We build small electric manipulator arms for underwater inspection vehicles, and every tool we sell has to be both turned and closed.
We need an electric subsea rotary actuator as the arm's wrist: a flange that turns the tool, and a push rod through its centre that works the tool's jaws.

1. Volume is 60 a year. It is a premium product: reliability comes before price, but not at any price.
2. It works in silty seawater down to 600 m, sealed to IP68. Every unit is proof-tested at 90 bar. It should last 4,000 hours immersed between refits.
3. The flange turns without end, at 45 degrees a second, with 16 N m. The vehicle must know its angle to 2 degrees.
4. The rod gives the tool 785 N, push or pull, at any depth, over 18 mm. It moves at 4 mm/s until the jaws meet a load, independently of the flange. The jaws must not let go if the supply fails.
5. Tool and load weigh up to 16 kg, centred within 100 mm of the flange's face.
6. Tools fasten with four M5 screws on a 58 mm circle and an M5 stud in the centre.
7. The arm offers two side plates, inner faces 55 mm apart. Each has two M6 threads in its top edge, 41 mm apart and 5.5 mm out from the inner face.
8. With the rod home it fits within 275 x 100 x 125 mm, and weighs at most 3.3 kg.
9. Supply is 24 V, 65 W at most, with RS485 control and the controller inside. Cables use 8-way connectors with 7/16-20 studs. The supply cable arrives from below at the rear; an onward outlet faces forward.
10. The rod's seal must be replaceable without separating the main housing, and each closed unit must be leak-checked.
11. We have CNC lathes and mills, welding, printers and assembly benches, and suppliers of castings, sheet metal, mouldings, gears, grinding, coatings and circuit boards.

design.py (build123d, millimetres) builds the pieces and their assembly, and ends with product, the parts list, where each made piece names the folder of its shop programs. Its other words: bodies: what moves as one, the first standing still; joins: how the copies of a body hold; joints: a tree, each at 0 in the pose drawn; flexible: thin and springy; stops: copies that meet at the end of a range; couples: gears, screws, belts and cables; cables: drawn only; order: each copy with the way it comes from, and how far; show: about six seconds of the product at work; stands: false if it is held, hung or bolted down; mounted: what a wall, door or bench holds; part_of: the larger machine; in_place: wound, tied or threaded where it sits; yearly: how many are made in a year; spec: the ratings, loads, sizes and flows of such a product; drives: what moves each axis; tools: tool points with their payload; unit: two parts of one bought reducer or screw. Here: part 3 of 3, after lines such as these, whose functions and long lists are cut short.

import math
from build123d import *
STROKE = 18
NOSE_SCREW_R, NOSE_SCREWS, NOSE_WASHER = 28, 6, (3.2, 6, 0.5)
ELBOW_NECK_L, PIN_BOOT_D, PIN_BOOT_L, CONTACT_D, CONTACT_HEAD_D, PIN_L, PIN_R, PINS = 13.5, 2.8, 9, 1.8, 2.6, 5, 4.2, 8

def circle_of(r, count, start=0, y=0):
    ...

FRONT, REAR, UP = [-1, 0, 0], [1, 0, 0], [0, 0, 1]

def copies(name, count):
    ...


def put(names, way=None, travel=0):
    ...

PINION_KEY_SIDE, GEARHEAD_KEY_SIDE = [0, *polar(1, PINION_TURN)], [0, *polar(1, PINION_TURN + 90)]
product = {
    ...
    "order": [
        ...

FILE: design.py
        {"group": "flange drive", "steps": [
            put(["Flange gearhead-1", "Flange gearhead shaft-1", "Flange motor stator-1", "Flange motor rotor-1", "Flange Hall encoder-1"]),
            put("Heat shoe-1", REAR, 37), put("Thermal pad-1", REAR, 3),
            put("Coupling key-2", GEARHEAD_KEY_SIDE, 5), put("Coupling-2", FRONT, 14), put("Coupling set screw-2", [-v for v in GEARHEAD_KEY_SIDE], 6)]},
        {"group": "rod drive", "steps": [
            put(["Rod gearhead-1", "Rod gearhead shaft-1", "Rod motor stator-1", "Rod motor rotor-1", "Rod Hall encoder-1"]),
            put("Motor mount-1", FRONT, 16), put(copies("Rod gearhead screw", 4), FRONT, 17)]},
        {"group": "screw", "steps": [
            put("Lead screw-1"), put(["Thrust bearing inner-2", "Thrust bearing outer-2"], FRONT, 51), put(["Thrust bearing inner-1", "Thrust bearing outer-1"], FRONT, 46),
            put("Lock nut-1", FRONT, 41)]},
        {"group": "power board", "steps": [
            put("Power board-1"), put(copies("Motor socket", 2), FRONT, 5), put(["Bus socket-1", "Stack header-1", "Flange relay-1"], REAR, 5)]},
        {"group": "logic board", "steps": [put("Logic board-1"), put("Stack socket-1", FRONT, 5)]},
        {"group": "chassis", "steps": [
            put("Motor carrier-1"), put("Guide pin-1", FRONT, 12), put("Thrust bearing shim-1", REAR, 10), put("@screw", REAR, 50), put("@rod drive", REAR, 13), put(copies("Mount screw", 2), REAR, 22),
            put("Lead screw set screw-1", UP, 12), put("@flange drive", REAR, 31), put(copies("Flange gearhead screw", 4), FRONT, 20), put("Nut carriage-1", FRONT, 36),
            put("@gear plate", FRONT, 47), put("Push rod-1", UP, 15),
            put(copies("Desiccant", 2), REAR, 10), put(copies("Board post", 4), REAR, 8), put("@power board", REAR, 10),
            *[{"put": [f"Motor plug-{k + 1}"], "path": [[-6, 0, 0], [0, side * 30, 0]]} for k, side in enumerate((-1, 1))],
            put(copies("Standoff", 4), REAR, 8), put("@logic board", REAR, 6), put(copies("Board screw", 4), REAR, 7)]},
        {"group": "block", "steps": [
            put("Connector block-1"), put("Block O-ring-1", [0, 0, -1], 7), put("Connector O-ring-1", FRONT, 4), put("Output connector-1", FRONT, 15)]},
        {"group": "rear", "steps": [
            put("Rear housing-1"), put("Seam O-ring-1", FRONT, 8), put("@block", UP, 10), put(copies("Block screw", 2), UP, 33), put(copies("Anode", 2), REAR, 6), put(copies("Anode screw", 2), REAR, 10),
            put("Connector O-ring-2", REAR, 5), put(["Input connector-1", *copies("Input contact", PINS)], REAR, 17), put("Input nut-1", FRONT, 82),
            *[{"put": [clip], "path": [[0, 0, -4], [-60, 0, 0]]} for clip in copies("Cable clip", 2)[::-1]]]},
        put("Front housing-1"), put("@nose", FRONT, 28),
        *[{"put": [copy], "path": [[-14, 0, 0], [0, *way]]} for name in ("Nose washer", "Nose screw") for copy, way in zip(copies(name, NOSE_SCREWS), circle_of(12, NOSE_SCREWS))],
        put(["Pinion bearing inner-1", "Pinion bearing outer-1"], REAR, 93), put("Wheel-1", REAR, 97), put("Wheel key-1", REAR, 97), put("@shaft nut", REAR, 82),
        put("@chassis", REAR, 151), put(copies("Chassis screw", 4), REAR, 83),
        put("Bus plug-1", UP, 22), {"put": ["Cable tie-1"], "in_place": "tied"}, put("Dowel-1", REAR, 7), put("@rear", REAR, 80),
        put(copies("Tie washer", 4), REAR, 12), put(copies("Tie screw", 4), REAR, 91),
        {"group": "gland", "steps": [put("Rod gland-1"), put("Rod wiper-1", REAR, 5)]},
        put("Rod seal O-ring-1", FRONT, 25), put("Rod seal-1", FRONT, 25), put("@gland", FRONT, 23), put("Retaining ring-1", FRONT, 16),
        put(copies("Port O-ring", 2), FRONT, 18), put(copies("Port plug", 2), FRONT, 23),
        {"group": "dummy plug", "steps": [put("Blanking plug-1"), put(["Locking sleeve-1", "Sleeve ring-1"], FRONT, 121)]}, put("@dummy plug", FRONT, 27),
    ],
    "show": [
        {"move": {"rod": STROKE}, "seconds": 1.5}, {"move": {"flange": 90, "swivel": 90}, "seconds": 2},
        {"move": {"rod": 0}, "seconds": 1.5}, {"move": {"flange": 180, "swivel": 180}, "seconds": 2},
    ],
    "stands": False,
    "mounted": ["Rear housing-1"],
    "part_of": "underwater manipulator arm",
    "spec": {
        "size": [248, 90, 113], "grams": 2800, "volts": 24, "watts": 65, "ip": 68,
        "loads": [{"joint": "flange", "newton_metres": 16}, {"joint": "rod", "newtons": 785 + 470}],
    },
}
